**Hand-over note: eye-drop filling plant, cleanroom hall**

The customer wants a six-axis industrial arm, complete with its picking tool. It takes four filled eye-drop bottles at a time from one conveyor and puts them on the next. Gowned operators do this now, and they are the room's main source of particles.

**What they need**
- About 200 arms a year. This is a premium product: clean running matters more than price.
- Bottles stand in a row at 90 mm pitch. Each weighs about 20 g, has a flat side at least 30 mm wide, and must not be marked.
- Rated payload 7 kg at the tool flange. The arm must also stand a stop in which that payload pulls with 3 g.
- Reach from shoulder to wrist at least 800 mm. The base must swing through at least 320 degrees.
- At least 200 degrees/s on the first three axes and 250 on the last three.
- No more than 75 kg with the tool, for the hoist in the hall.
- Air around the bottles to ISO 14644-1 class 5. The outside is wiped with disinfectant every day.
- In a power cut no axis may drop, and the arm must still know its position afterwards.

**What is already there**
- A stand with a 350 mm square top, four M12 anchors on a 220 mm square, and a 250 mm round opening below the arm.
- Tools to ISO 9409-1-40-4-M6.
- A separate cabinet with six servo amplifiers on 200 V, plus 24 V and 5 V.
- Two compressed-air lines at 4 bar, and an extraction line for 8 mm tube.

**Our side**

We are a robot builder with our own machine shop. We have no furnace for heat-treating castings, and 200 a year won't pay for steel casting dies.

**Design reasoning**

**What 7 kg asks of each joint**

Four bottles weigh 80 g, so the 7 kg rating sizes the arm. I choose a 350 mm upper arm and a 550 mm forearm, with the flange 80 mm beyond the wrist axis. Stretched level, the payload loads the shoulder, J2, with 7 × 9.81 × 0.98 = 67 N m. With links and tool I estimate 230 N m at J2, 110 at J3, 16 at J4 and 12 at J5, to be confirmed by weighing.

In the 3 g stop the payload pulls with 206 N. That gives 202 N m at J2, and about 365 with the arm's own weight.

**One-sided arm, offset wrist**

A forked upper arm would share the load between two sides, but needs a second set of bearings and seals at J2 and J3. I put the arm on one side of the turret. Both reducer pockets then lie in one casting and are cut in one set-up. The price is twist, so the cover is dowelled and screwed metal to metal, which closes the arm to a box. J1's whole 398 N m peak gives 398,000 / (2 × 17,500 mm² × 3.9 mm) = 3 MPa in the thinnest wall.

The wrist has the same choice. A fork would let J4, J5 and J6 meet in one point, which is easier to control. A single hollow joint needs one bearing, one gap to seal and one straight cable path, so J6 stands 100 mm beside the forearm's axis. That puts 7 × 9.81 × 0.1 = 7 N m on J4, which has 36.

**Cables through the axes, tool lines outside**

Motor and encoder cables run inside, where nobody has to wipe them. A motor in line with its reducer would block that path, so the motors of J1 to J4 stand beside their joints.

The tool's lines cannot follow. Their bundle is 21 mm thick, and J5's cable tube has a 12 mm bore that already holds two cables. They run outside in a spiral wrap.

**Torque, joint by joint**

Two-stage planetary boxes have backlash and a solid centre. I buy greased strain-wave units with their own cross-roller bearings; the first five are hollow.

- J1 and J2: 2.4 N m × 1.6 × 100 × 0.68 = 261 N m. The size 40 units allow 260 continuous and 398 peak.
- J3: the same motor, but the size 32 unit limits it to 151 and 233 N m.
- J4: (0.64 × 1.6 − 0.35) × 80 × 0.68 = 36.7 N m. J5's bearing holds its peak to 93.
- J5: (0.64 × 1.5 − 0.35) × 50 × 0.68 = 20.7 N m, with a 39 N m peak.
- J6: the size 14 unit sets 7 N m continuous and 23 peak.

J1's bearing also takes J2's reaction. The short size 40 unit bears 424 N m of tilt, and 398 of torque leaves too little for the arm's side force. J1 therefore gets the long unit, for 849 N m.

**Belts below, gears above**

J1 to J3 use 9 mm toothed belts, 30:48. At J2's peak the pull is 398 / (100 × 0.68) / 0.0382 = 153 N, on belts ordered for 300 N.

At J4 such pulleys would touch at 62 mm centres. The 42 mm motor would then reach 83 mm from the axis, in a room of 79 mm radius. Spur gears of module 0.8 bring the centres down to 31.2 mm. J5's motor lies along the forearm, so a bevel pair turns the corner. J6's motor drives its reducer directly.

**Motors that fit under the cover**

Between the J2 motor's mounting face and the arm cover there are 75 mm, too few for a cased 750 W servo motor with brake. I build cartridges from bought frameless stators and rotors, flat brakes and kit encoders. The main one is 73 mm long behind its face, which leaves 2 mm. One large and two small motors of one frame serve all six axes.

**Ten sand castings**

Dies are ruled out, and milling hollow links from solid would waste most of the block. Base, lid, turret, arm, elbow, forearm and wrist parts, with two covers, are sand cast in A356 with drafted walls, then machined at the joints and painted white. They go out for T6 treatment before machining, because reducer screws hold in pocket floors only 6 to 9 mm thick.

The forearm tube is 90 mm outside and 78 inside. J3's peak bends it with 233,000 / 31,200 mm³ = 7.5 MPa. Hubs, motor housings and pulleys are machined from 6061. Flat covers, brackets and keepers are laser-cut.

**Dust and grease stay inside**

Every reducer has an oil seal in the mouth of its pocket, and a V-ring closes the gap outside it. The gears of J4 and J5 run in closed grease rooms, through which a ground steel tube carries the cables. The extraction line joins the base panel, and a filter in the elbow cap lets air in, so leaks run inward. Shoulder screws squeeze the 1.5 mm foam gaskets to about 1 mm.

**Picking without marks**

Fingers would need room between the bottles and could scratch them. Four 20 mm silicone cups at 90 mm pitch take the flat sides. At 0.6 bar below the room, the 16 mm opening holds 201 mm² × 0.06 = 12 N. A bottle in a 3 g stop, with its own weight, pulls with 0.8 N. Across the cup, even a friction of 0.2 holds 2.4 N. Ejectors on the tool make the vacuum from the 4 bar air.

**When the power goes**

Each motor has a spring-applied brake. The main one holds 2.5 × 160 = 400 N m at the joint, against 230. J5's holds 0.35 × 75 = 26, against 12. A lithium cell in the base panel keeps the encoders' turn counters alive.

**Assembly and service**

Motors, lid, arm and wrist are built on the bench. All dowels are pressed into bare pieces there, so their press force never passes through a reducer. The turret drops onto a hub that is already screwed to J1, and its screws are reached through the slanted cover's opening. Plugged holes in elbow and wrist body let a straight driver reach hidden screws. The wrist's leads are fitted on the bench, and the rest of the harness is threaded before the covers go on. It is held on both sides of every joint that it crosses. J1's belt is tensioned through the bottom hatch and the stand's opening.

**Check against the brief**

- 7 kg payload: met at J2 to J5 by the estimates above. At J6 the load's centre must stay within 7 / (7 × 9.81) = 0.10 m of a level axis, and the tool uses part of that.
- 3 g stop: not met with the forearm level, as at full stretch; elsewhere to be tested. J2's 365 N m is under its 398 peak, but leaves out the links' own braking, so the controller must stop more gently there. To hold 3 g there too, J1 and J2 must brake with up to 3 × 230 = 690 N m and J3, which has 233, with up to 3 × 110 = 330: their torque limits must rise for emergency stops, and J2 to J4 need stronger bearings. J1's braking would tilt J2's with up to 690, over its 424, and J3's with up to 330, over its 290; J3's 233 tilt J4's with 205 and 330 would with 290, over its 258. J3's unit bears 420 in such a stop, but those of J1 and J2 only 700, so once the links are weighed these two, J1's bearing, the motors and the belts have to be worked out again. J5's 39 N m peak lets the load sit at most 39 / 206 = 0.19 m from J5's axis, and J6's 23 N m at most 23 / 206 = 0.11 m from J6's, less what the tool uses.
- Reach: met, 900 mm.
- Base swing: not met with the tool on. The bare arm turns through 360 degrees, but with the outer bundle the controller keeps to the line's own moves. The loop of hoses at the foot must be made long enough, and guided, for 320 degrees with the tool on; its length has to be found by trial.
- Speed: met as top speeds, 225 degrees/s on J1 to J3 and 300, 512 and 768 on the wrist. Above 112 degrees/s the main motors' continuous torque falls, to half at 225. J4's falls to 12 N m at 250, against 16. Full payload at full stretch must go slower. Whether the line allows that is still to be asked of the customer; if not, J2 and J4 need stronger motors.
- Mass: met, about 60 kg by estimate.
- Stand and flange: met. The foot is 300 mm square on the 350 mm top, with four M12 holes on a 220 mm square; the flange has four M6 threads on a 40 mm circle.
- Cabinet and air: the six motors take its six 200 V amplifiers, and the tool both air lines. Not shown is whether the amplifiers give J1 to J3 4.4 A each, and 13 A at peak; if they don't, they must be replaced.
- Class 5 air and daily wiping: to be tested. The outer wrap is the weak spot: dirt stays in its spiral gaps, so a smooth, closed sleeve must replace it. The screw holes of arm cover, elbow cap and head bar, 13 to 18 mm deep, need caps.
- Power cut: met. The cell needs changing after nearly two years.
- Bottle marks: to be tested. If the silicone leaves prints, the cups need another material. If the air fails, the bottles fall: the ejectors need non-return valves, not yet in the model, that hold them until the arm has set them down.
- Cost: not costed.

There are no hard stops; travel is limited by the controller. That is not safe enough beside people: J1 to J3 need fixed, buffered stops that can halt the loaded arm from full speed, with at least 320 degrees left to J1. The model that follows doesn't yet have these stops, the higher limits of J1 to J3, the stronger bearings of J2 to J4, the longer hose loop, the closed sleeve, the screw hole caps or the non-return valves, and all seven hold up its release. With J3 fully folded and J2 leaning the same way, the forearm can reach the base, so those poses are locked out. Two of J1's motor-plate screws lie 1.7 mm outside the hatch rim and need a ball-end key.

design.py (build123d, millimetres) builds the pieces and their assembly, and ends with product, the parts list, where each made piece names the folder of its shop programs. Its other words: bodies: what moves as one, the first standing still; joins: how the copies of a body hold; joints: a tree, each at 0 in the pose drawn; couples: gears, screws, belts and cables; cables: drawn only; order: each copy with the way it comes from, and how far; show: about six seconds of the product at work; stands: false if it is held, hung or bolted down; mounted: what a wall, door or bench holds; yearly: how many are made in a year; spec: the ratings, loads, sizes and flows of such a product; drives: what moves each axis; tools: tool points with their payload. Part 1 of 5:

FILE: design.py
"""Six-axis cleanroom picking arm with an offset wrist and a four-head vacuum tool."""

from functools import cache
from math import acos, atan, ceil, cos, degrees, hypot, inf, pi, radians, sin, sqrt, tan
from typing import NamedTuple

from build123d import *


# ---------------------------------------------------------------- axes
# In each link x points forward, y to the side of the upper arm and z up.
SHOULDER_HEIGHT, UPPER_ARM, FOREARM, WRIST_OFFSET, FLANGE_DROP = 320, 350, 550, 100, 80
SWING, LEAN, DROOP = 17.5, 31, 16
PAYLOAD = 7

BASE = Location()
TURRET = Pos(0, 0, SHOULDER_HEIGHT) * Rot(0, 0, 180 + SWING)
ARM = TURRET * Rot(0, LEAN, 0)
ELBOW = ARM * Pos(0, 0, UPPER_ARM) * Rot(0, DROOP - LEAN, 0)
WRIST = ELBOW * Pos(FOREARM, 0, 0)
HAND = WRIST * Pos(0, -WRIST_OFFSET, 0) * Rot(0, -DROOP, 0)
TOOL = HAND * Rot(0, 0, -SWING)

# ---------------------------------------------------------------- standards
PITCH = {2: 0.4, 2.5: 0.45, 3: 0.5, 4: 0.7, 5: 0.8, 6: 1.0, 8: 1.25, 10: 1.5, 12: 1.75}
CLEAR = {2: 2.4, 2.5: 2.9, 3: 3.4, 4: 4.5, 5: 5.5, 6: 6.6, 8: 9, 10: 11, 12: 13.5}
CAP_HEAD = {2: (3.8, 1.5), 2.5: (4.5, 2), 3: (5.5, 2.5), 4: (7, 3), 5: (8.5, 4), 6: (10, 5), 8: (13, 6), 10: (16, 8)}  # ISO 4762: head, key
BUTTON_HEAD = {3: (5.7, 1.65, 2), 4: (7.6, 2.2, 2.5), 5: (9.5, 2.75, 3)}  # ISO 7380: head, height, key
SHOULDER_SCREW = {3: (4, 7, 1.5, 4), 4: (5, 9, 2, 5)}  # low head: shoulder, head, its height, length of thread
SUNK_HEAD = 11.2  # ISO 10642 M5
LARGE_KEY, SMALL_KEY = (4, 10, 2.5, 1.8), (3, 8, 1.8, 1.4)  # DIN 6885 A: width, length, depth in the shaft and in the hub
KEY_END = 2  # from a key to the end of its shaft; an 8 mm servo shaft takes the 3 mm key, as is usual
DIAMOND_LAND = 0.2  # the width of a diamond dowel's two lands, in diameters
DOWEL_AIR = 0.5  # between a link's dowel and the floor of its hole in the reducer's output ring
MARK_D, MARK_DEPTH = 3, 1.5  # a pair of these lines up across a joint at its zero
LEAD_IN, PLAY, DRAFT, CORE_DRAFT = 0.5, 0.04, 1.2, 1.5  # PLAY comes off the diameter of a pilot
COVER_SHEET, PLATE_SHEET, PANEL_SHEET, BOARD = 1.52, 1.9, 3.04, 1.6
# The shoulders of the cover screws seat on the casting and squeeze the closed-cell gaskets by 27 to 36%
GASKET_SHEET, GASKET, COVER_SHOULDER, PLATE_SHOULDER, PANEL_SHOULDER = 1.5, 1, 2.5, 3, 4
GASKET_SUNK = (GASKET_SHEET - GASKET) / 2  # into each of its two faces
SEAL_GRIP, LIP = 0.3, 0.4  # oversize of rubber in a bore; how far a free lip reaches past its track
BEARING_GRIP, GRIP, PLASTIC_GRIP, STRETCH = 0.01, 0.02, 0.08, 0.022  # press fits on the diameter; the part by which a V-ring is under size
CENTRE = [(0, 0)]


class Cut(NamedTuple):
    """Equal round features under a face whose normal points out of the metal.
    kind: drill, sink (flat counterbore), ream, tap, seat (bored, with a lead-in), bore (plain) or back (faced from behind).
    mouth: the diameter of a drilled hole's countersink."""

    kind: str
    face: Plane
    spots: list
    d: float
    depth: float
    through: bool = False
    mouth: float = 0


def facing(way, x=0.0, y=0.0, z=0.0):
    """The plane through a point that looks along an axis."""
    normal = Vector(*((way[1] == a) * (1 if way[0] == "+" else -1) for a in "XYZ"))
    return Plane((x, y, z), x_dir=(0, 1, 0) if way[1] == "X" else (1, 0, 0), z_dir=normal)


def polar(r, angle):
    return r * cos(radians(angle)), r * sin(radians(angle))


def circle_of(count, d, start=None):
    """Points on a pitch circle, half a step off the x axis unless a start is given."""
    return [polar(d / 2, (180 / count if start is None else start) + k * 360 / count) for k in range(count)]


def oval_of(count, a, b):
    return [(a * x, b * y) for x, y in circle_of(count, 2)]


def corners_of(a, b):
    return [(a, b), (-a, b), (-a, -b), (a, -b)]


def shifted(spots, by):
    return [(x + by[0], y + by[1]) for x, y in spots]


def around(plane, r, angle):
    """The plane that looks outward from a circle in another."""
    spot = plane.from_local_coords((*polar(r, angle), 0))
    return Plane(spot, x_dir=plane.z_dir, z_dir=spot - plane.origin)


def zero_mark(face):
    return Cut("drill", face.offset(1), CENTRE, MARK_D, MARK_DEPTH + 1)


def key_seat(key, d, end, inward):
    """The floor of a key's seat on +x, near the end of a shaft."""
    return Plane((d / 2 - key[2], 0, end + inward * (KEY_END + key[1] / 2)), x_dir=(0, 0, 1), z_dir=(1, 0, 0))


def counterbored(face, spots, screw, sunk, thickness):
    return [Cut("sink", face, spots, round(CAP_HEAD[screw][0] + 0.7), sunk), Cut("drill", face.offset(-sunk), spots, CLEAR[screw], thickness - sunk, True)]


def cover_hole(screw):
    return CLEAR[SHOULDER_SCREW[screw][0]]


def cover_taps(face, spots, screw):
    """Blind, so that no hole passes the gasket by."""
    return Cut("tap", face, spots, screw, SHOULDER_SCREW[screw][3] + 2 * PITCH[screw])


def cover_sinks(face, spots, sunk, thickness):
    return [Cut("sink", face, spots, SHOULDER_SCREW[4][1] + 1, sunk), Cut("drill", face.offset(-sunk), spots, cover_hole(4), thickness - sunk, True)]


# ---------------------------------------------------------------- reducers
class Reducer(NamedTuple):
    """A greased strain-wave unit with its cross-roller bearing. z runs from the output face toward the input.
    A hollow unit's input shaft runs on two ball bearings. Behind a belt it has a lip seal outside each; behind gears it has none, and shares their grease."""

    size: int
    ratio: int
    grams: int
    case_d: float
    length: float
    flange: float
    case_pcd: float
    case_count: int
    case_screw: tuple
    out_d: float
    out_pcd: float
    out_screw: tuple
    out_wall: float  # what the driven link has under the screw heads
    out_bore: float
    dowel: tuple
    mouth: float  # where the pocket and its oil seal begin
    seal: float
    o_ring: float
    wall: float  # the floor of the pocket
    wall_bore: float
    hub_d: float  # the seat of the pulley or gear
    hub_bore: float
    shoulder: float
    hub_end: float
    bearing: tuple  # of the input shaft: bore, outside, width, inner ring
    lip_seal: tuple  # bore, outside, width
    tube: tuple  # cable tube: outside, bore, length
    out_count: int
    limits: tuple  # continuous, peak and emergency-stop N m at the output, rpm at the input
    tilt: int  # N m on the cross-roller bearing


SIZE_40 = Reducer(40, 100, 4400, 170, 36, 11, 158, 12, (6, 20), 140, 100, (6, 20), 12, 80, (5, 12), 8, 10, 138, 9, 96,
                  50, 38, 45.5, 48, (50, 65, 7, 55), (50, 58, 4), (35, 29, 70), 12, (260, 398, 700, 4000), 424)
SIZE_32 = Reducer(32, 100, 3050, 142, 36, 11, 132, 12, (5, 20), 112, 78, (5, 16), 9, 66, (5, 12), 8, 10, 112, 9, 96,
                  50, 38, 45.5, 48, (50, 65, 7, 55), (50, 58, 4), (35, 29, 70), 12, (151, 233, 420, 4800), 290)
# Full length, for the wide cross-roller bearing: J2's peak torque and the shoulder's shear tilt it with 490 N m
SIZE_40_LONG = SIZE_40._replace(grams=5900, length=48, shoulder=57.5, hub_end=60, tube=(35, 29, 78), tilt=849)
# Full length too: J3's peak torque tilts it with 205 N m, and a stop from full speed with 185
SIZE_25 = Reducer(25, 80, 1700, 110, 32, 10, 102, 8, (4, 16), 85, 68, (4, 12), 6, 44, (4, 10), 4, 8, 90, 7, 70,
                  26, 20, 41, 53, (30, 37, 4, 32.6), (), (18, 14.5, 69.5), 8, (60, 96, 255, 5600), 258)
SIZE_20 = Reducer(20, 50, 880, 90, 25, 7, 84, 8, (3, 12), 70, 56, (3, 12), 7, 40, (3, 8), 4, 8, 68, 7, 50,
                  23, 16.5, 31, 48, (25, 32, 4, 27.6), (), (15, 12, 64.5), 8, (24, 39, 69, 6500), 93)
SIZE_14 = Reducer(14, 50, 490, 70, 27, 6, 64, 8, (3, 16), 50, 40, (3, 12), 6.5, 0, (3, 8), 10, 6, 54, 6, 57,
                  14, 8, 0, 27, (), (), (), 8, (7, 23, 46, 8500), 37)
O_CORD, SPIGOT, TUBE_LIP, TUBE_BARB, TUBE_SEAT = 1.5, 2, 2, 0.3, 4
O_GROOVE = 2, 0.8 * O_CORD  # width, depth
TUBE_FLANGE, TUBE_LAND, TUBE_HEAD = 1.5, 4.5, 7.5  # of a steel cable tube: the lengths of its flange, its bonded land and its whole head
EFFICIENCY, OVERLOAD = 0.68, 3  # from motor to joint; peak over rated torque of a motor
GEAR_ROOM_DRAG = 0.35  # N m more at the inputs of J4 and J5, for grease, bearings and the motor's seal
HUB_SCREWS = circle_of(6, 44)


def reducer_name(unit):
    return f"Reducer {unit.size}" + " long" * (unit is SIZE_40_LONG)


def tube_seal(unit):
    """The lip seal where a steel cable tube leaves a gear room: bore, outside, width."""
    return unit.tube[0], unit.tube[0] + 6, 3


def tube_head(unit):
    """The head at that tube's other end: its diameter, and the bore of its O-ring."""
    return unit.tube[0] + 6, unit.tube[0] + 3.5


def output_screws(unit):
    return circle_of(unit.out_count, unit.out_pcd)


def pocket(at, unit, adapter=0, faced=0):
    """The pocket that carries a reducer's case and oil seal. Its floor may be faced behind, to a diameter."""
    floor = -at.offset(unit.length + adapter)
    return [
        Cut("seat", -at.offset(unit.mouth), CENTRE, unit.case_d, unit.length + adapter - unit.mouth),
        Cut("seat", floor, CENTRE, unit.wall_bore, unit.wall + SPOT_FACE * bool(faced), True),
        *[Cut("back", floor.offset(-unit.wall), CENTRE, faced, SPOT_FACE)] * bool(faced),
        Cut("tap", floor, circle_of(unit.case_count, unit.case_pcd), unit.case_screw[0], unit.wall, True),
    ]


def output_seat(at, unit, depth=SPIGOT):
    """Pilot, cable bore, screw holes and dowel hole of the link that a reducer drives."""
    return [
        Cut("seat", at.offset(depth), CENTRE, unit.out_d, depth),
        Cut("seat", at, CENTRE, unit.out_bore, unit.out_wall + SPOT_FACE, True),
        Cut("back", at.offset(-unit.out_wall), CENTRE, unit.out_pcd + CAP_HEAD[unit.out_screw[0]][0] + 1, SPOT_FACE),
        Cut("drill", at, output_screws(unit), CLEAR[unit.out_screw[0]], unit.out_wall, True),
        Cut("ream", at, [(unit.out_pcd / 2, 0)], unit.dowel[0], unit.out_wall, True),
    ]


SPOT_FACE = 2
J1_FACE, SIDE_FACE, J4_FACE, J5_FACE, J6_FACE = 178, 76, 86, -60, -70  # the output faces
J1_IN_LID = Plane((0, 0, J1_FACE), x_dir=(*polar(1, 15), 0), z_dir=(0, 0, -1))
J1_IN_TURRET = J1_IN_LID.offset(SHOULDER_HEIGHT)
J2_AT = J3_IN_ELBOW = facing("+Y", y=SIDE_FACE)
J3_IN_ARM = facing("+Y", y=SIDE_FACE, z=UPPER_ARM)
J4_AT = facing("-X", J4_FACE)
J5_IN_WRIST, J5_IN_HAND = facing("+Y", y=J5_FACE), facing("+Y", y=J5_FACE + WRIST_OFFSET)
J6_AT = facing("+Z", z=J6_FACE)
# The dark rings in the joint gaps: bore, outside, fitted width, and how far the lip is pressed back
V_RINGS = {1: (152, 174, 14, LIP), 2: (182, 193, 8, 1.2), 3: (153, 163, 8, 1.2), 4: (124, 135, 11, LIP), 5: (100, 110, 7, LIP), 6: (70, 82, 6, LIP)}


# ---------------------------------------------------------------- motors
class Motor(NamedTuple):
    """A servo cartridge. z runs from the mounting face to the rear. Bearings: bore, outside, width, inner ring."""

    name: str
    family: str  # motors of one frame share keeper, end shield, brake and plug
    frame: float
    corner_d: float
    length: float
    pilot: tuple
    pcd: float
    screw: tuple
    wall: float
    stator: tuple  # outside, bore, length over the end turns
    coil: tuple  # bore and outside of the end turns
    rotor_bore: float
    front: tuple
    keeper: tuple  # the plate that clamps the front bearing: outside, pitch circle, screw
    rear: tuple
    shield: float
    nose: tuple
    key: tuple
    seal: tuple
    brake: tuple  # outside, height, square of the hub, pitch circle
    plug: tuple  # width, height, span of the screws, the way that the cable leaves
    corner: float  # from the middle of a side to where its wall takes a thread
    cable: float
    torque: float  # continuous up to 3000 rpm; above that the power is constant
    rpm: int


MAIN = Motor("Main", "Main", 94, 116, 43, (50, 4.5), 104, (5, 16), 6, (90, 60, 32), (65, 83), 30, (15, 32, 9, 20.4), (47, 41, (2.5, 10)), (12, 24, 6, 15.8), 6,
             (12, 19), LARGE_KEY, (), (80, 16, 19, 68), (14, 12, 28, 0), 25, 6.5, 2.4, 6000)
SMALL = Motor("Wrist", "Wrist", 42, 54, 58, (30, 4.5), 46, (3, 12), 4, (38, 22, 48), (24, 31), 12, (8, 16, 5, 10.6), (28, 22, (2, 8)), (8, 16, 5, 10.6), 5,
              (8, 22), SMALL_KEY, (8, 12, 3), (40, 16, 11, 30), (10, 6.5, 22, -90), 13, 4.5, 0.64, 6400)
SHORT = SMALL._replace(name="Flange", length=34, stator=(38, 22, 24), nose=(8, 18), torque=0.32)  # of J6
AIR_GAP, END_TURNS, TAIL_D, TIP_D, FLAT = 0.5, 2, 8, 6, 0.5
COIL_START, COIL_AIR = 8, 2  # the end turns keep this much air to housing, keeper and end shield
RING_NIP = 0.1  # the front bearing stands proud of its seat, so that the keeper bears on it
HEAD_SEAL = 2.1, 4.5, 0.5  # bore, outside and thickness of the copper washers that seal the keeper screws against a gear room
PRELOAD_GAP, PRELOAD_SET, BEARING_SLIP = 0.8, 0.2, 0.02  # the rear bearing floats against a wave washer
BRAKE_GRIP, BRAKE_PLATE, BRAKE_DISC, BRAKE_AIR, BRAKE_HUB = 7.5, 1.5, 2, 0.1, (0.5, 6.5)  # hub: from and to
ENCODER_D, ENCODER_H, ENCODER_GRIP, ENCODER_PCD, ENCODER_PILOT = 38, 8, 4, 31, 25
ENCODER_ROTOR, ENCODER_SOCKET = (20, 0.5, 4), (21, 7, 5)  # diameter, from and to; reach, width and height of its middle
ENCODER_SCREWS = circle_of(2, ENCODER_PCD)
ADAPTER = 5
NOSE_SCREW, HUB_FLOOR = (2.5, 8), 2  # it draws the floor of J6's wave generator onto the end of the motor's shaft
LEAD_NOTCH, PLUG_TO_END, PLUG_STUB, PLUG_EAR = 9, 3.5, 4, 1.5  # the stator slides in with its leads in the open notch
EARTH_SCREW_Z, BRACKET_Z = 16, 41


def keeper_screws(m):
    return circle_of(3, m.keeper[1], 0)


def plug_screws(m):
    return circle_of(2, m.plug[2], 0)


def brake_screws(m):
    return circle_of(2, m.brake[3], 45)


def stack_span(m):
    """Where the iron of stator and rotor begins and ends."""
    return COIL_START + END_TURNS, COIL_START + m.stator[2] - END_TURNS


def coil_room(m):
    return m.coil[0] - 2 * COIL_AIR, m.coil[1] + 2 * COIL_AIR


def brake_top(m):
    return m.length + m.shield + m.brake[1]


def shaft_end(m):
    return brake_top(m) + ENCODER_ROTOR[2]


def plug_face(m):
    return facing("+Y", y=m.frame / 2, z=m.length - PLUG_TO_END)


def plug_axis(m):
    """The height of the cable over the plug's face."""
    return m.plug[1] - m.cable / 2 - 1


def earth_face(m):
    return facing("+Y", -m.corner, m.frame / 2, EARTH_SCREW_Z)


def nose_key(m):
    return key_seat(m.key, m.nose[0], -m.nose[1], 1)


def hub_key(unit):
    return key_seat(SMALL_KEY, unit.hub_d, unit.hub_end, -1)


BRACKET_FACE, BRACKET_SCREWS, BRACKET_CLIP = facing("+X", SMALL.frame / 2, 0, BRACKET_Z), circle_of(2, 2 * SMALL.corner, 0), (14, 66)


# ---------------------------------------------------------------- belts and gears
BELT_PITCH, BELT_W, BELT_BACK, PITCH_LINE = 5, 9, 1.7, 0.57  # HTD 5M
GROOVE_R, GROOVE_DEPTH, TOOTH_TIP_R = 1.6, 2.2, 0.45
MOTOR_TEETH, INPUT_TEETH, PULLEY_W, PULLEY_RIM, PULLEY_WEB = 30, 48, 12, 3, 7
MOTOR_FLANGE = 1.5
J1_CENTRES, ARM_CENTRES = 71.06, 119.14  # for belts 340-5M and 435-5M
MOTOR_FACE = SIZE_40.hub_end + MAIN.nose[1]  # from the output face
MOTOR_PLATE, TENSION = 4.76, 4
PLATE_SLOTS = corners_of(15, MAIN.frame / 2 + 16)  # a driver passes the plug
POST_D = 16
# x of a main motor runs along its belt
J1_MOTOR = facing("-Z", -J1_CENTRES, 0, J1_FACE - SIZE_40_LONG.hub_end - MAIN.nose[1])
J2_MOTOR = Plane((0, SIDE_FACE + MOTOR_FACE, ARM_CENTRES), x_dir=(0, 0, -1), z_dir=(0, 1, 0))
J3_MOTOR = Plane((0, SIDE_FACE + MOTOR_FACE, UPPER_ARM - ARM_CENTRES), x_dir=(0, 0, -1), z_dir=(0, 1, 0))


def post_taps(motor):
    return Cut("tap", motor.offset(-MOTOR_PLATE), PLATE_SLOTS, 5, 12)


PRESSURE_ANGLE, BACKLASH = 20, 0.1
SPUR_MODULE, SPUR_PINION, SPUR_WHEEL, SPUR_W, SPUR_HUB = 0.8, 30, 48, 8, 4
PINION_HUB_D, WHEEL_HUB_D = 18, 35
SPUR_CENTRES = SPUR_MODULE * (SPUR_PINION + SPUR_WHEEL) / 2
GEAR_CASE_D, GEAR_CASE_H, GEAR_CASE_PILOT = 92, 24, SIZE_25.wall_bore - 3 * PLAY
GEAR_CASE_SCREWS = [polar(41, a) for a in (60, 135, 225, 300)]
J4_WALL = J4_FACE - SIZE_25.length - SIZE_25.wall
GEAR_CASE_AT = Plane((J4_WALL, 0, 0), x_dir=(0, -1, 0), z_dir=(-1, 0, 0))
J4_MOTOR = Plane((J4_WALL - GEAR_CASE_H, -SPUR_CENTRES, 0), x_dir=(0, -1, 0), z_dir=(-1, 0, 0))
BEVEL_MODULE, BEVEL_PINION, BEVEL_WHEEL, BEVEL_W, BEVEL_BACKLASH = 1.5, 20, 30, 8, 0.12
# The pinion is pressed home on the end of its shaft and the wheel on a shoulder, which sets their mounting distances
BEVEL_PINION_HUB, BEVEL_WHEEL_HUB = (20, 54), (34, -J5_FACE - SIZE_20.shoulder)  # diameter, and its end from the apex
J5_ADAPTER = -56
J5_MOTOR = Plane((J5_ADAPTER - ADAPTER, 0, 0), x_dir=(0, -1, 0), z_dir=(-1, 0, 0))
J6_MOTOR = J6_AT.offset(SIZE_14.length + ADAPTER).rotated((0, 0, 180))  # its plug faces the cover

# ---------------------------------------------------------------- cables and their clips
SIGNAL_D, FEED_D, EARTH_D, LEAD_D, TUBE_D = 3, 4.5, 3, 1.5, 6
CLIP_BAND, CLIP_W, CLIP_EAR, CLIP_SPACER = 1.3, 10, 7, 3.5
CLIPS = EARTH_CLIP, HOSE_CLIP, HAND_CLIP, FOREARM_CLIP, SMALL_CLIP, LARGE_CLIP = 3, 4, 7.5, 11, 12, 13
GUIDE_EDGE = 2  # the radius at the mouths of cable tubes and retainers


def clip_loop(bore):
    """The middle of a P-clip's loop: beside its screw, and above its seat."""
    return bore / 2 + CLIP_EAR, bore / 2 + CLIP_BAND


# ---------------------------------------------------------------- base
FOOT_W, FOOT_H, FOOT_CORNER = 300, 22, 50
ANCHORS, ANCHOR_SEAT = corners_of(110, 110), 26  # four M12 on a 220 square
FOOT_DOWELS, FOOT_CLIP, FOOT_CLIP_THREAD = corners_of(136, 88)[:2], (-140, -88), 10
DRUM_R, DRUM_H, LID_TOP, COLLAR_R = 139, 126, 140, 97
COLLAR_TOP = J1_FACE - SIZE_40.mouth
DRUM_WALL, BASE_FLOOR, BOLT_BOSS = 8, 18, 24
LID_ROOM_D, LID_ROOM_AT, LID_WELL_R = 222, (-9, 0), 93  # the reducer's well hangs in a room under the lid
LID_BOLT_R, LID_BOLT_ANGLES = 123, (60, 90, 120, 240, 270, 300)
LID_BOLTS = [polar(LID_BOLT_R, a) for a in LID_BOLT_ANGLES]
LID_DOWEL_ANGLES = (35, 325)
LID_DOWELS = [polar(LID_BOLT_R, a) for a in LID_DOWEL_ANGLES]
LID_R = DRUM_R + 0.4  # at the parting, with draft both ways
LID_CEILING, LID_WELL = LID_TOP - 7, J1_FACE - SIZE_40_LONG.length - SIZE_40_LONG.wall
LID_SEATS = LID_TOP - SPOT_FACE
LID_APRON = (76, 112, 134)  # the lid slopes away before its bolt pads: their front, the radius where it begins, the height of its edge
COLLAR_PADS, COLLAR_PAD = (130, 310), (5, 22, 24)  # how far they stand out, width, height
PIN_ANGLE, PIN_H, PIN_THREAD, PIN_RELIEF = 285, 49, 11, 3.5
PIN_AT = polar(126, PIN_ANGLE)
PIN_FLATS, PIN_COLLAR = 12, 9
GREASE_ANGLE, GREASE_Z = 250, 156
GREASE_FACE = Plane((*polar(COLLAR_R - 1, GREASE_ANGLE), GREASE_Z), z_dir=(*polar(1, GREASE_ANGLE), 0))
HATCH_D, BOTTOM_D, BOTTOM_SUNK = 210, 238, 6
BOTTOM_SCREWS = circle_of(8, 224)
BOTTOM_Z = BOTTOM_SUNK - PLATE_SHOULDER + PLATE_SHEET
PANEL_X, PANEL_Z, PANEL_W, PANEL_H, WINDOW_W, WINDOW_H, WINDOW_R = 148, 66, 140, 84, 116, 60, 8.5
PANEL_AT = facing("+X", PANEL_X, 0, PANEL_Z)
PANEL_SCREWS = [*corners_of(63, 36), (0, 36), (0, -36)]
POWER_AT, SIGNAL_AT, BATTERY_AT, SUCTION_AT, EARTH_AT = (0, -6), (41, -6), (-41, -6), (-26, 20), (30, 20)
POWER_D, SOCKET_D, SOCKET_DEPTH, BATTERY_DEPTH, PORT_D = 40, 25, 22, 56, 10  # M40 x 1.5, M25 x 1.5 and M10
LOCK_WASHER, EARTH_LUG = 0.5, (0.8, 9, 7)  # lug: thickness, reach and height of its barrel
FLAT_LUG = (6.5, 2.6)  # reach and diameter of its barrel
# A tray on the ledge round the hatch carries the harness and the battery board, so that the bottom cover comes off bare
LEDGE_R, TRAY_W, TRAY_EAR = 112, 30, 13
TRAY_SCREWS, BASE_EARTH = [polar(LEDGE_R, a) for a in (0, 75, -75)], polar(LEDGE_R, 14)
TRAY_TOP, TRAY_CLIPS = BASE_FLOOR + PANEL_SHEET, {LARGE_CLIP: (6, 35, 29), SMALL_CLIP: (-6.5, -30, 32)}  # a bundle's x under J1, its way out, and how far
BATTERY_BOARD_AT, BATTERY_BOARD, STANDOFF_H = (80, 0), (44, 58), 10
BATTERY_BOARD_SCREWS = corners_of(17.5, 24.5)
BATTERY_BOARD_PEGS = [*corners_of(19.7, 17.9)[1:3], *corners_of(19.7, 7.9)[::3]]  # of its two JST PUD sockets
RETAINER_D, RETAINER_BORE, RETAINER_T, RETAINER_ARM = 37, 26, 6, 10.5
RETAINER_SPAN, RETAINER_OFFSET = 82, 17
RETAINER_SCREWS = shifted(circle_of(2, RETAINER_SPAN), (RETAINER_OFFSET, 0))
RETAINER_POST_D, POST_H = 12.7, 70
RETAINER_Z = TRAY_TOP + POST_H


def tray_clip(bore):
    """The seat of a clip on the tray, with its screw on the outer side of the bundle."""
    x, angle, along = TRAY_CLIPS[bore]
    return Pos(x, 0, TRAY_TOP) * Rot(0, 0, angle) * Pos(along, 0) * Rot(0, 0, -90 if angle > 0 else 90) * Pos(-clip_loop(bore)[0], 0)


def from_below(spots):
    return [(x, -y) for x, y in spots]


BASE_CUTS = [
    Cut("seat", facing("-Z"), CENTRE, BOTTOM_D + 2, BOTTOM_SUNK),
    Cut("seat", facing("-Z", z=BOTTOM_SUNK), CENTRE, HATCH_D, BASE_FLOOR - BOTTOM_SUNK, True),
    cover_taps(facing("-Z", z=BOTTOM_SUNK), BOTTOM_SCREWS, 4),
    Cut("ream", facing("-Z"), from_below(FOOT_DOWELS), 8, FOOT_H, True),
    Cut("sink", facing("-Z", *FOOT_CLIP), CENTRE, CLEAR[6], FOOT_H - FOOT_CLIP_THREAD),
    Cut("tap", facing("-Z", *FOOT_CLIP, FOOT_H - FOOT_CLIP_THREAD), CENTRE, 4, FOOT_CLIP_THREAD, True),
    Cut("drill", facing("-Z"), ANCHORS, CLEAR[12], FOOT_H, True),
    Cut("tap", facing("-Z", z=BOTTOM_SUNK), from_below([*TRAY_SCREWS, BASE_EARTH]), 4, BASE_FLOOR - BOTTOM_SUNK, True),
    Cut("sink", facing("+Z", z=FOOT_H), ANCHORS, ANCHOR_SEAT, SPOT_FACE),
    Cut("tap", facing("+Z", z=DRUM_H), LID_BOLTS, 10, 24),
    Cut("ream", facing("+Z", z=DRUM_H), LID_DOWELS, 6, 7),
    cover_taps(PANEL_AT, PANEL_SCREWS, 4),
]
LID_CUTS = [
    *pocket(J1_IN_LID, SIZE_40_LONG),
    Cut("sink", facing("+Z", z=LID_TOP), LID_BOLTS, 22, SPOT_FACE),
    Cut("sink", facing("+Z", z=LID_TOP), [PIN_AT], 16, SPOT_FACE),
    Cut("sink", facing("+Z", z=LID_SEATS), [PIN_AT], CLEAR[8], PIN_RELIEF),
    Cut("tap", facing("+Z", z=LID_SEATS - PIN_RELIEF), [PIN_AT], 8, LID_SEATS - PIN_RELIEF - DRUM_H, True),
    Cut("drill", facing("-Z", z=DRUM_H), LID_BOLTS, CLEAR[10], LID_TOP - DRUM_H, True),
    Cut("ream", facing("-Z", z=DRUM_H), LID_DOWELS, 6, 6),
    post_taps(J1_MOTOR),
]
GREASE_CUTS = [Cut("sink", GREASE_FACE.offset(2), CENTRE, 16, 2), Cut("tap", GREASE_FACE, CENTRE, 8, COLLAR_R - SIZE_40.case_d / 2, True)]

# ---------------------------------------------------------------- turret
SKIRT_FACE, COLLAR_GAP = 103, 2
TURRET_FOOT_R, TURRET_SKIRT_R, TURRET_WALL, TURRET_RIM = 86, 102, 7, 11
# A hub is screwed to J1 in the open; the turret's own screws lie on a circle that is shifted under its cover
TURRET_LEDGE, TURRET_HUB_TOP, TURRET_FLOOR, TURRET_BORE = COLLAR_TOP + V_RINGS[1][2] - SHOULDER_HEIGHT, -113, -100, 62
TURRET_HUB_BORE, TURRET_HUB_RECESS, TURRET_HUB_PLAY = 34, (66, 8), 0.16
FLOOR_MIDDLE, FLOOR_FACED, FLOOR_DOWEL = (0, -RETAINER_OFFSET), 96, (0, 64)
FLOOR_SCREWS = shifted([polar(RETAINER_SPAN / 2, s * a) for s in (1, -1) for a in (30, 70, 110, 150)], FLOOR_MIDDLE)
FLOOR_TAPS = shifted([polar(RETAINER_SPAN / 2, a) for a in (0, 180)], FLOOR_MIDDLE)  # for the cable retainer
# A bracket between the screws of J2 clamps the harness in the middle of its bend, on a tongue that faces the cover
SHOULDER_WALL, SHOULDER_TAP_R = facing("-Y", y=SIDE_FACE - SIZE_40.out_wall), 48
TURRET_BRACKET_SCREWS, TURRET_EARTH = [polar(SHOULDER_TAP_R, a) for a in (240, 300)], polar(SHOULDER_TAP_R, 180)
TURRET_BRACKET_W, TURRET_BRACKET_TOP, TURRET_BRACKET_FOOT, TURRET_BRACKET_BEND = 58, -9, -47, 4
TURRET_BRACKET_NOTCH = 38, 6  # clears the two lowest screws
TONGUE_SLANT, TONGUE_END = 45, 7
TONGUE = Plane((0, *polar(24, -TONGUE_SLANT)), x_dir=(1, 0, 0), z_dir=(0, *polar(1, 90 + TONGUE_SLANT)))
TONGUE_CLIPS = {LARGE_CLIP: -21.5, SMALL_CLIP: 21}  # x of each clip's screw
# Control sections that fan out from the foot to the shoulder: outer point (y, z), inner point (y, z), half width
TURRET_ROWS = [
    ((-83, -122), (82, -122), 83),
    ((-103, -40), (81, -112), 85),
    ((-60, 70), (82, -104), 95),
    ((0, 102), (84, -100), 100),
    ((88, 100), (88, -100), 100),
]
TURRET_SLANT, TURRET_OVAL, TURRET_LAND = 32, (112, 73), 14
TURRET_SEAT = Plane((0, -22, -8), x_dir=(0, *polar(1, 90 - TURRET_SLANT)), z_dir=(0, *polar(1, 180 - TURRET_SLANT)))
TURRET_SCREWS = oval_of(8, *(a - TURRET_LAND / 2 for a in TURRET_OVAL))
RECESS_FLOOR = SIDE_FACE + SIZE_40.mouth - COLLAR_GAP
TURRET_CUTS = [
    Cut("seat", facing("-Z", z=TURRET_LEDGE), CENTRE, V_RINGS[1][0], TURRET_HUB_TOP - TURRET_LEDGE),
    Cut("seat", facing("-Z", *FLOOR_MIDDLE, TURRET_HUB_TOP), CENTRE, TURRET_BORE, TURRET_FLOOR - TURRET_HUB_TOP + SPOT_FACE, True),
    Cut("back", facing("-Z", *FLOOR_MIDDLE, TURRET_FLOOR), CENTRE, FLOOR_FACED, SPOT_FACE),
    Cut("drill", facing("-Z", z=TURRET_HUB_TOP), from_below(FLOOR_SCREWS), CLEAR[8], TURRET_FLOOR - TURRET_HUB_TOP, True),
    Cut("tap", facing("-Z", z=TURRET_HUB_TOP), from_below(FLOOR_TAPS), 4, TURRET_FLOOR - TURRET_HUB_TOP, True),
    Cut("ream", facing("-Z", z=TURRET_HUB_TOP), from_below([FLOOR_DOWEL]), 6, 6),
    Cut("seat", facing("+Y", y=SKIRT_FACE), CENTRE, V_RINGS[2][0] + 2 * COLLAR_GAP, SKIRT_FACE - RECESS_FLOOR),
    *output_seat(J2_AT, SIZE_40, RECESS_FLOOR - SIDE_FACE),
    Cut("tap", J2_AT, from_below([*TURRET_BRACKET_SCREWS, TURRET_EARTH]), 4, SIZE_40.out_wall, True),
    cover_taps(TURRET_SEAT, TURRET_SCREWS, 4),
]
TURRET_MARKS = [zero_mark(around(facing("+Z", z=TURRET_LEDGE + 5), TURRET_FOOT_R, PIN_ANGLE - 180)), zero_mark(facing("-X", -TURRET_SKIRT_R, SKIRT_FACE - 5))]  # J1's faces the reference pin
TURRET_HUB_H = TURRET_HUB_TOP - J1_IN_TURRET.origin.Z
TURRET_HUB_CUTS = [
    *counterbored(-J1_IN_TURRET.offset(-TURRET_HUB_H), output_screws(SIZE_40), 6, TURRET_HUB_H - SIZE_40.out_wall, TURRET_HUB_H),
    Cut("ream", -J1_IN_TURRET.offset(-TURRET_HUB_H), [(SIZE_40.out_pcd / 2, 0)], SIZE_40.dowel[0], TURRET_HUB_H, True),
    Cut("tap", facing("+Z", z=TURRET_HUB_TOP), FLOOR_SCREWS, 8, 14),
    Cut("ream", facing("+Z", z=TURRET_HUB_TOP), [FLOOR_DOWEL], 6, 7),
]

# ---------------------------------------------------------------- upper arm
ARM_R2, ARM_R3, ARM_INNER, ARM_SEAM, ARM_OUTER, ARM_EDGE = 99, 86, 114, 188, 222, 5
ARM_WALL, ARM_RIB, ARM_RIB_H, ARM_BOSS, ARM_SCREW_INSET = 6, 6, 12, 13, 15
LUG_AT, LUG_SIZE, LUG_L = facing("-Y", 0, 127, UPPER_ARM + ARM_R3 + 0.5), (38, 9), 22  # reference lug over J3
ARM_FLOOR = SIDE_FACE + SIZE_40.length + SIZE_40.wall
# Each V-ring sits on a collar against a raised land, both cut with the reducer's pocket; the cutter passes under the lug
RING_LAND, RING_LAND_R, UNDER_LUG_D = SKIRT_FACE + V_RINGS[2][2], {2: 97, 3: 84}, 169
COVER_BEAD, COVER_STEP, COVER_TAPER, COVER_WALL = 7, 2, 5, 4
ARM_SCREW_ROWS, ARM_SCREW_SUNK = (0, 155, 290), 18
ARM_DOWEL_INSET = 6.5  # the cover is dowelled and screwed metal to metal, and closes the arm to a box
BUNDLE_D, CLAMP_T, CLAMP_WALL, CLAMP_FOOT, CLAMP_EAR = 21, 12, 4, 6, 19  # the bundle as its clamps and ties squeeze it, from 22
CLAMP_RISE, WRAP_PITCH, WRAP_EDGE = BUNDLE_D / 2, 30, 2
CLAMPS = [(-57, 200), (-54, 60)]  # x, z of the outer bundle on the cover
CLAMP_SCREWS = [(x + s * CLAMP_EAR, -z) for x, z in CLAMPS for s in (1, -1)]
HARNESS_X, CLIP_ZS, MAIN_CLIP_Z, COUPLER_Z, COUPLER = 75, (75, 264), 62, 183, (12, 36, 28)  # clips and plug of the inner harness
HARNESS_BOSSES = [(HARNESS_X, z, 0) for z in (*CLIP_ZS, COUPLER_Z)] + [(-HARNESS_X, MAIN_CLIP_Z, 180)]
ARM_EARTH = facing("+Y", -52, ARM_FLOOR, 30)


def arm_screws():
    """The cover screws as (x, z, direction to the wall)."""
    sides = [(s * (ARM_R2 + (ARM_R3 - ARM_R2) * z / UPPER_ARM - ARM_SCREW_INSET), z, 90 - 90 * s) for z in ARM_SCREW_ROWS for s in (1, -1)]
    top = [(x, UPPER_ARM + z, a) for a in (60, 120) for x, z in [polar(ARM_R3 - ARM_SCREW_INSET, a)]]
    return [*sides, *top, (0, ARM_SCREW_INSET - ARM_R2, 270)]


ARM_SCREWS = [(x, -z) for x, z, _ in arm_screws()]
ARM_DOWELS = [(x + polar(ARM_SCREW_INSET - ARM_DOWEL_INSET, wall)[0], -z) for x, z, wall in arm_screws() if (z, wall) in ((ARM_SCREW_ROWS[0], 0), (ARM_SCREW_ROWS[-1], 180))]
ARM_CUTS = [
    *pocket(J2_AT, SIZE_40),
    *pocket(J3_IN_ARM, SIZE_32),
    post_taps(J2_MOTOR),
    post_taps(J3_MOTOR),
    Cut("tap", -ARM_EARTH.offset(-SIZE_40.wall), CENTRE, 4, SIZE_40.wall, True),
    Cut("tap", facing("+Y", y=ARM_SEAM), ARM_SCREWS, 5, 11),
    Cut("ream", facing("+Y", y=ARM_SEAM), ARM_DOWELS, 4, 6),
    Cut("tap", facing("+Y", y=ARM_SEAM), [(x, -z) for x, z, _ in HARNESS_BOSSES], 4, 7),
]
ARM_MARKS = [zero_mark(facing("-X", 1.5 - ARM_R2, ARM_FLOOR))]  # J3 has its lug, and a pad on the elbow
ARM_COVER_CUTS = [
    *counterbored(facing("+Y", y=ARM_OUTER), ARM_SCREWS, 5, ARM_SCREW_SUNK, ARM_OUTER - ARM_SEAM),
    Cut("ream", facing("-Y", y=ARM_SEAM), from_below(ARM_DOWELS), 4, 5),
    Cut("tap", facing("+Y", y=ARM_OUTER), CLAMP_SCREWS, 4, 8),
]

# ---------------------------------------------------------------- elbow and forearm
ELBOW_R, ELBOW_REAR, ELBOW_STEP, ELBOW_FRONT, ELBOW_NOSE_R, ELBOW_BOSS_R = 86, -88, 46, 96, 76, 84
ELBOW_PAD = (86, 42, 64)  # front, half height and start of the reference pad beside J3
ELBOW_WALL, ELBOW_MOUTH_R, ELBOW_RIM = 7, 67, 12
# Plugged holes in the far wall, which is thicker there, let a straight driver reach the screws of J3
ELBOW_FAR_WALL = -70
ELBOW_ACCESS = [facing("-Y", x, -int(sqrt(ELBOW_R**2 - (abs(z) + 3) ** 2)), z) for x, z in output_screws(SIZE_32)]
ELBOW_EARTH, ELBOW_POST = facing("-X", J4_WALL, 0, SIZE_25.case_pcd / 2), (30, -clip_loop(SMALL_CLIP)[0])  # the post carries a clip
# A plugged thread under the elbow takes an eyebolt DIN 580 M8, for 140 kg, on a seat as wide as its ring
# The bare arm is lifted with J2 at 0 and J3 at -90: the eye then points up, 365 over the centre of mass, and the foot hangs level.
EYE_SEAT, EYE_SEAT_D, EYE_THREAD = facing("-Z", 68, 35, -69), 36, 15
CAP_H, CAP_EDGE, CAP_WALL, CAP_BOSS, CAP_SCREW_R, CAP_SCREW_SUNK = 27, 13, 5, 11, 75, 16
CAP_SCREWS = circle_of(4, 2 * CAP_SCREW_R)
CAP_AT = facing("-X", ELBOW_REAR - GASKET)
HUB_FACE, HUB_PILOT, FLANGE_R, FLANGE_T, FLANGE_PCD = 93, (82, 3), 66, 11, 114
ROOT_R, ROOT_END = 50, HUB_FACE + FLANGE_T + 6  # a step where the cutter runs out of the flange
ROOT_BLEND, BORE_EDGE = 20, 3
TUBE_R, TUBE_BORE_R, BELL_R, BELL_START, BELL_FULL, BELL_END = 45, 39, 62, 405, 435, 450
TIES, BUNDLE_LIFT = (180, 280, 380), TUBE_R + BUNDLE_D / 2
# The bundle's loop over the wrist, from J5's axis; its wrap is tied on both sides of the place where the switch's cable leaves it
WRIST_LOOP, LOOP_TIES = [(-135, -12, 64), (-107, -80, 96), (-76, -130, 127), (-44, -165, 130), (-27, -182, 95), (-30, -186, 45), (-45, -178, -15)], (3, 4)
# The wrist's neck slides over a long spigot and takes six flush radial screws
NECK_BORE, BELL_PILOT, BELL_SCREWS_X, BELL_SCREW_ANGLES, BELL_DOWEL = 94, 28, 22, range(0, 360, 60), polar(54, 30)
FLANGE_SCREWS, FLANGE_DOWEL = circle_of(8, FLANGE_PCD, 0), polar(FLANGE_PCD / 2, 22.5)
ELBOW_CUTS = [
    Cut("seat", facing("+Y", y=SKIRT_FACE), CENTRE, V_RINGS[3][0] + 2 * COLLAR_GAP, SKIRT_FACE - RECESS_FLOOR),
    *output_seat(J3_IN_ELBOW, SIZE_32, RECESS_FLOOR - SIDE_FACE),
    Cut("seat", facing("+X", ELBOW_FRONT), CENTRE, V_RINGS[4][1] + 3, ELBOW_FRONT - J4_FACE + SIZE_25.mouth),
    *pocket(J4_AT, SIZE_25, faced=116),
    Cut("tap", -GEAR_CASE_AT.offset(-SIZE_25.wall), GEAR_CASE_SCREWS, 4, SIZE_25.wall, True),
    Cut("tap", -ELBOW_EARTH.offset(-SIZE_25.wall), CENTRE, 4, SIZE_25.wall, True),
    cover_taps(facing("-X", ELBOW_REAR), CAP_SCREWS, 4),
    *[Cut("sink", face.offset(3 * SPOT_FACE), CENTRE, CLEAR[8], 3 * SPOT_FACE) for face in ELBOW_ACCESS],
    *[Cut("tap", face, CENTRE, 8, ELBOW_FAR_WALL - face.origin.Y + 3, True) for face in ELBOW_ACCESS],
    Cut("sink", EYE_SEAT.offset(ELBOW_R + EYE_SEAT.origin.Z), CENTRE, EYE_SEAT_D, ELBOW_R + EYE_SEAT.origin.Z),
    Cut("tap", EYE_SEAT, CENTRE, 8, EYE_THREAD),
    zero_mark(facing("-Y", ELBOW_FRONT - 4, -ELBOW_NOSE_R - 1)),
]
CAP_CUTS = [*cover_sinks(facing("+Z", z=CAP_H), CAP_SCREWS, CAP_SCREW_SUNK, CAP_H), Cut("sink", facing("+Z", z=CAP_H), CENTRE, 22, SPOT_FACE), Cut("tap", facing("+Z", z=CAP_H - SPOT_FACE), CENTRE, PORT_D, CAP_BOSS - SPOT_FACE, True)]
HUB_CUTS = [
    *counterbored(facing("+X", HUB_FACE + HUB_PILOT[1]), output_screws(SIZE_25), 4, HUB_FACE + HUB_PILOT[1] - J4_FACE - SIZE_25.out_wall, HUB_FACE + HUB_PILOT[1] - J4_FACE),
    Cut("ream", facing("+X", HUB_FACE + HUB_PILOT[1]), [(SIZE_25.out_pcd / 2, 0)], 4, HUB_FACE + HUB_PILOT[1] - J4_FACE, True),
    Cut("tap", facing("+X", HUB_FACE), FLANGE_SCREWS, 5, HUB_FACE - J4_FACE + SPIGOT, True),
    Cut("ream", facing("+X", HUB_FACE), [FLANGE_DOWEL], 4, 6),
]
FOREARM_CUTS = [
    Cut("seat", facing("-X", HUB_FACE), CENTRE, HUB_PILOT[0], HUB_PILOT[1] + 1),
    Cut("drill", facing("-X", HUB_FACE), FLANGE_SCREWS, CLEAR[5], FLANGE_T, True),
    Cut("ream", facing("-X", HUB_FACE), [(FLANGE_DOWEL[0], -FLANGE_DOWEL[1])], 4, 5),
    Cut("ream", facing("+X", BELL_END), [BELL_DOWEL], 4, 6),
]
FOREARM_SIDE_CUTS = [
    *[Cut("tap", around(facing("+X", BELL_END + BELL_SCREWS_X), NECK_BORE / 2, a), CENTRE, 5, NECK_BORE / 2 - TUBE_BORE_R + 0.5, True) for a in BELL_SCREW_ANGLES],
    zero_mark(facing("-Y", HUB_FACE + 7, -FLANGE_R)),
]

# ---------------------------------------------------------------- wrist
WRIST_R, WRIST_SIDE, WRIST_BAND, WRIST_NOTCH_R, NECK_R, NECK_FLANGE = 62, -51, 9, 69, 56, 12
WRIST_SLANT, WRIST_OVAL, WRIST_LAND, WRIST_RIM, WRIST_WALL = 40, (73, 62), 12, 7, 6
WRIST_LEDGE = 9  # the depth of the rim inside
WRIST_SEAT = Plane((-1, 20.5, 0), x_dir=(*polar(1, -WRIST_SLANT), 0), z_dir=(*polar(1, 90 - WRIST_SLANT), 0))
WRIST_SCREWS = oval_of(6, *(a - WRIST_LAND / 2 for a in WRIST_OVAL))

WRIST_PAD_AT, WRIST_PAD = facing("+Z", 0, -32, WRIST_R - 5), (28, 16, 7)  # reference pad beside J5: length, width, height
NECK_END, BULKHEAD, CABLE_PORT, CABLE_PORT_D, CABLE_PORT_L = BELL_END - FOREARM, 11.5, polar(41, 70), 10, 27
BULKHEAD_FACE = J5_MOTOR.offset(SPIGOT - ADAPTER)
WRIST_EARTH = polar(SIZE_14.case_pcd / 2, 67.5)  # through a free hole of the bare motor adapter
ADAPTER_SCREWS = circle_of(4, SIZE_14.case_pcd, 22.5)
# The bevel gears run in grease, in a room shared with the reducer: a dome over the wheel and a tunnel round the pinion
DOME_Y, TUNNEL_D, TUNNEL_X, TUNNEL_WALL = -8.5, 35, -13.5, 5
OIL_BOSS, OIL_BOSS_D, OIL_BOSS_L = Plane(WRIST_SEAT.location * Pos(-19, 0, -7)), 12, 16
NECK_SCREWS = [around(facing("+X", NECK_END + BELL_SCREWS_X), NECK_R - LEAD_IN, a) for a in BELL_SCREW_ANGLES]
WRIST_CUTS = [
    pocket(J5_IN_WRIST, SIZE_20)[0],
    Cut("bore", -J5_IN_WRIST.offset(SIZE_20.length), CENTRE, SIZE_20.wall_bore, DOME_Y - J5_FACE - SIZE_20.length),
    Cut("seat", facing("-Y", y=DOME_Y), CENTRE, *tube_seal(SIZE_20)[1:]),
    Cut("drill", facing("-Y", y=DOME_Y), CENTRE, SIZE_20.tube[0] + 1, WRIST_WALL, True),
    Cut("tap", -J5_IN_WRIST.offset(SIZE_20.length), circle_of(SIZE_20.case_count, SIZE_20.case_pcd), 3, 6),
    Cut("seat", facing("-X", NECK_END), CENTRE, NECK_BORE, J5_ADAPTER - SPIGOT - NECK_END),
    Cut("seat", BULKHEAD_FACE, CENTRE, SIZE_14.case_d, SPIGOT),
    Cut("bore", facing("-X", J5_ADAPTER), CENTRE, TUNNEL_D, TUNNEL_X - J5_ADAPTER),
    Cut("sink", BULKHEAD_FACE, [CABLE_PORT], CABLE_PORT_D, CABLE_PORT_L),
    Cut("tap", J5_MOTOR.offset(-ADAPTER), [*ADAPTER_SCREWS, WRIST_EARTH], 3, 8),
    Cut("ream", facing("-X", NECK_END), from_below([BELL_DOWEL]), 4, 5),
    cover_taps(WRIST_SEAT, WRIST_SCREWS, 3),
    Cut("tap", OIL_BOSS, CENTRE, 5, OIL_BOSS_L, True),
]
WRIST_SIDE_CUTS = [
    *[Cut("drill", face.offset(1), CENTRE, CLEAR[5], NECK_R - NECK_BORE / 2 + 1, True, SUNK_HEAD + 2) for face in NECK_SCREWS],
    zero_mark(WRIST_PAD_AT.offset(WRIST_PAD[2])),
]
HAND_R, HAND_WALL, HAND_RIM, HAND_BAND = 58, 6, 9, (1.5, 4)  # band round both joint faces: how far it stands out, width
HAND_SIDE, HAND_BOTTOM = J5_FACE + WRIST_OFFSET + SPIGOT, J6_FACE + SIZE_14.mouth
HAND_SLANT, HAND_CUT, HAND_OVAL, HAND_LAND = 48, 32, (47, 47), 11
HAND_SEAT = Plane((0, *polar(HAND_CUT, 180 - HAND_SLANT)), x_dir=(1, 0, 0), z_dir=(0, *polar(1, 180 - HAND_SLANT)))
HAND_SCREWS = oval_of(4, *(a - HAND_LAND / 2 for a in HAND_OVAL))
HAND_EARTH, HAND_CLIP_AT = polar(25, -45), polar(25, -135)  # between the screws of J5
# Plugged holes in the far wall let a straight driver reach the four lower screws of J5
ACCESS_FACES = [facing("-Y", x, -int(sqrt(HAND_R**2 - (abs(x) + CLEAR[5] / 2) ** 2)), -down) for x, down in output_screws(SIZE_20) if down > 0]
HAND_CUTS = [
    *output_seat(J5_IN_HAND, SIZE_20),
    Cut("tap", J5_IN_HAND, [HAND_EARTH, HAND_CLIP_AT], 4, SIZE_20.out_wall, True),
    *pocket(J6_AT, SIZE_14, ADAPTER),
    cover_taps(HAND_SEAT, HAND_SCREWS, 3),
    *[Cut("sink", face.offset(2 * SPOT_FACE), CENTRE, CLEAR[5], 2 * SPOT_FACE) for face in ACCESS_FACES],
    *[Cut("tap", face, CENTRE, 5, HAND_WALL + 1, True) for face in ACCESS_FACES],
]
HAND_MARKS = [zero_mark(facing("+X", HAND_R, HAND_SIDE - 9)), zero_mark(facing("-Y", 0, -HAND_R, HAND_BOTTOM + 9))]
# Tool face: ISO 9409-1-40-4-M6
ISO_PILOT, ISO_RECESS, ISO_PCD, ISO_PILOT_H, SKIRT_D = 50, 25, 40, 6, 86
ISO_PILOT_PLAY = 0.02  # to the middle of h8
ISO_SCREWS, ISO_DOWEL = circle_of(4, ISO_PCD), [(-ISO_PCD / 2, 0)]
ISO_FACE = facing("-Z", z=-FLANGE_DROP)
FLANGE_WEB = FLANGE_DROP + J6_FACE
TOOL_FLANGE_CUTS = [
    *counterbored(ISO_FACE, output_screws(SIZE_14), 3, FLANGE_WEB - SIZE_14.out_wall, FLANGE_WEB),
    Cut("tap", ISO_FACE, ISO_SCREWS, 6, FLANGE_WEB, True),
    Cut("ream", ISO_FACE, ISO_DOWEL, 6, FLANGE_WEB, True),
    Cut("ream", ISO_FACE, [(SIZE_14.out_pcd / 2, 0)], 3, FLANGE_WEB, True),
]
TOOL_FLANGE_MARKS = [zero_mark(facing("-Y", 0, -SKIRT_D / 2, J6_FACE))]

# ---------------------------------------------------------------- tool
DECK_Z, DECK_T, DECK_X, DECK_Y = -94, 6.35, (-95, 99), (-160, 105)
DECK_UNDER = DECK_Z - DECK_T
TOOL_ADAPTER_D, DECK_PCD = 104, 84
DECK_SCREWS, DECK_DOWELS = circle_of(4, DECK_PCD), circle_of(2, DECK_PCD)
HEADS, HEAD_PITCH, HEAD_Z = 4, 90, -198
HEAD_YS = [(k - (HEADS - 1) / 2) * HEAD_PITCH for k in range(HEADS)]
BAR_FRONT, BAR_W, BAR_L = 100, 30, 300
BAR_X, BAR_TOP = BAR_FRONT - BAR_W / 2, HEAD_Z + BAR_W / 2
CHEEK_T, CHEEK_Y, CHEEK_TOP_SCREWS, CHEEK_FOOT_SCREWS = 9.53, 99, (-8, 60), (BAR_X - 7, BAR_X + 7)
CHEEK_DOWELS = (8, 44)  # and one between the screws of its foot
CHEEK_OUTLINE = [(-22, DECK_UNDER), (78, DECK_UNDER), (99, -120), (99, BAR_TOP), (62, BAR_TOP), (45, -162), (-5, -160), (-22, -140)]
GUARD_OUTLINE = [(-165, -64), (-120, -64), (-18, -108), (80, -158), (118, -156), (150, -188), (150, -216), (-165, -216)]
GUARD_LIP = (62, 24, 2)  # bent back along the upper slope: length, width, inner radius
END_PLATE_OUTLINE = [(110, -187), (133, -138), (99, -142), (76, -183), (40, -183), (34, -208), (107, -216)]
END_SCREWS = [(BAR_X - 7, HEAD_Z - 9), (BAR_X + 7, HEAD_Z + 9)]
HOSE_CLIP_AT, HOSE_CLIP_TURN = (48, -190), 145  # on the end plate's ear, for the last head's hose
STEM_D, STEM_COLLAR, STEM_L, STEM_THREAD, STEM_BORE, STEM_FLATS, NIPPLE = 10, (18, 8), 56, 14, 4, 14, (7, 6)
CUP_D, CUP_L, CUP_COLLAR, NIPPLE_NECK = 20, 16, (14, 8), (6, 3)
BOTTLE_W, BOTTLE_UP, BOTTLE_DOWN, BOTTLE_T = 88, 24, 54, 20
VALVE_AT, VALVE_SIZE, VALVE_SCREWS = (20, 75), (130, 36, 24), [(-55, 0), (5, 0)]
EJECTOR_AT, EJECTOR_SIZE, EJECTOR_SCREWS = (68, 15), (58, 140, 58), [(0, -55), (0, 25)]
FILTER_AT, SWITCH_AT, SWITCH_SIZE = (5, -131), (-72, 90), (34, 24, 18)
DECK_CLAMP, SENSE_HOLE = (24, -82), (-82, 55)
HOSE_D, HOSE_PITCH, HOSE_TIES, FEED_TIE = 4, 5, [(55, 110, -90), (-36, 114, -96)], (71, 7, -82)
DECK_CLAMP_SCREWS = [(DECK_CLAMP[0], DECK_CLAMP[1] + s * CLAMP_EAR) for s in (1, -1)]
TOOL_ADAPTER_CUTS = [
    *counterbored(facing("-Z", z=DECK_Z), ISO_SCREWS, 6, 6.5, -FLANGE_DROP - DECK_Z),
    Cut("ream", facing("-Z", z=DECK_Z), ISO_DOWEL, 6, -FLANGE_DROP - DECK_Z, True),
    Cut("tap", facing("-Z", z=DECK_Z), DECK_SCREWS, 5, 11),
    Cut("ream", facing("-Z", z=DECK_Z), DECK_DOWELS, 4, 6),
]
CHEEK_CUTS = [
    Cut("tap", facing("+Y", y=DECK_UNDER, z=CHEEK_T / 2), [(x, 0) for x in CHEEK_TOP_SCREWS], 4, 11),
    Cut("ream", facing("+Y", y=DECK_UNDER, z=CHEEK_T / 2), [(x, 0) for x in CHEEK_DOWELS], 4, 6),
    Cut("tap", facing("-Y", y=BAR_TOP, z=CHEEK_T / 2), [(x, 0) for x in CHEEK_FOOT_SCREWS], 4, 11),
    Cut("ream", facing("-Y", y=BAR_TOP, z=CHEEK_T / 2), [(BAR_X, 0)], 4, 6),
    Cut("tap", facing("+Z", z=CHEEK_T), [FILTER_AT], PORT_D, CHEEK_T, True),
]
BAR_SCREWS, BAR_SCREW_SUNK = [(x, s * CHEEK_Y) for s in (1, -1) for x in CHEEK_FOOT_SCREWS], 13
BAR_CUTS = [
    Cut("tap", facing("+X", BAR_FRONT, 0, HEAD_Z), [(y, 0) for y in HEAD_YS], 8, BAR_W, True),
    *counterbored(facing("-Z", z=BAR_TOP - BAR_W), BAR_SCREWS, 4, BAR_SCREW_SUNK, BAR_W),
    Cut("ream", facing("+Z", z=BAR_TOP), [(BAR_X, s * CHEEK_Y) for s in (1, -1)], 4, 5),
    Cut("tap", facing("+Y", y=BAR_L / 2), [(x, -z) for x, z in END_SCREWS], 4, 8),
]


# ================================================================ features
def outline(points, plane=Plane.XY, radius=0):
    with BuildSketch(plane) as sketch:
        with BuildLine():
            Polyline(*points, close=True)
        make_face()
        if radius:
            fillet(sketch.vertices(), radius)
    return sketch.sketch


def discs(plane, d, spots=CENTRE):
    with BuildSketch(plane) as sketch:
        with Locations(*spots):
            Circle(d / 2)
    return sketch.sketch


def oval(plane, size, inset=0):
    with BuildSketch(plane) as sketch:
        Ellipse(size[0] - inset, size[1] - inset)
    return sketch.sketch


def turned(points, plane=Plane.XY, mode=Mode.ADD):
    """Revolves a half section of (radius, height) or (radius, height, corner radius) about the plane's normal."""
    with BuildSketch(Plane(plane.origin, x_dir=plane.x_dir, z_dir=-plane.y_dir)) as half:
        add(outline([p[:2] for p in points]))
        for r, z, corner in (p for p in points if len(p) == 3):
            fillet(half.vertices().sort_by_distance((r, z, 0))[0], corner)
    revolve(half.sketch, Axis(plane.origin, plane.z_dir), mode=mode)


def revolved(points):
    with BuildPart() as part:
        turned(points)
    return part.part


def ring(bore, d, z0, z1):
    return [(bore / 2, z0), (d / 2, z0), (d / 2, z1), (bore / 2, z1)]


def pilot_drill(cut):
    """The drill that goes before a tap or reamer, and how much deeper it goes in a blind hole."""
    return (round(cut.d - PITCH[cut.d] + 0.01, 1), 3.5 * PITCH[cut.d]) if cut.kind == "tap" else (cut.d - 0.2, 1)


def cutter(cut):
    """What one hole or seat takes away, under z = 0."""
    r, depth = cut.d / 2, cut.depth
    edge = LEAD_IN if cut.kind == "seat" else cut.mouth / 2 - r
    points = [(0, 0), (r + edge, 0), (r, -edge)] if edge > 0 else [(0, 0), (r, 0)]
    points.append((r, -depth))
    if cut.kind in ("tap", "ream") and not cut.through:
        d, more = pilot_drill(cut)
        points += [(d / 2, -depth), (d / 2, -depth - more)]
        depth += more
    if cut.kind in ("tap", "ream", "drill") and not cut.through:
        depth += points[-1][0] * tan(radians(20))
    with BuildPart() as tool:
        turned([*points, (0, -depth)])
    return tool.part.solid()


def machine(cuts):
    for cut in cuts:
        tool = cutter(cut)
        add([cut.face.location * Pos(x, y) * tool for x, y in cut.spots], clean=cut is cuts[-1], mode=Mode.SUBTRACT)


def holes(spots, d):
    with Locations(*spots):
        Circle(d / 2, mode=Mode.SUBTRACT)


def key_outline(key, plane):
    with BuildSketch(plane) as sketch:
        SlotOverall(key[1], key[0])
    return sketch.sketch
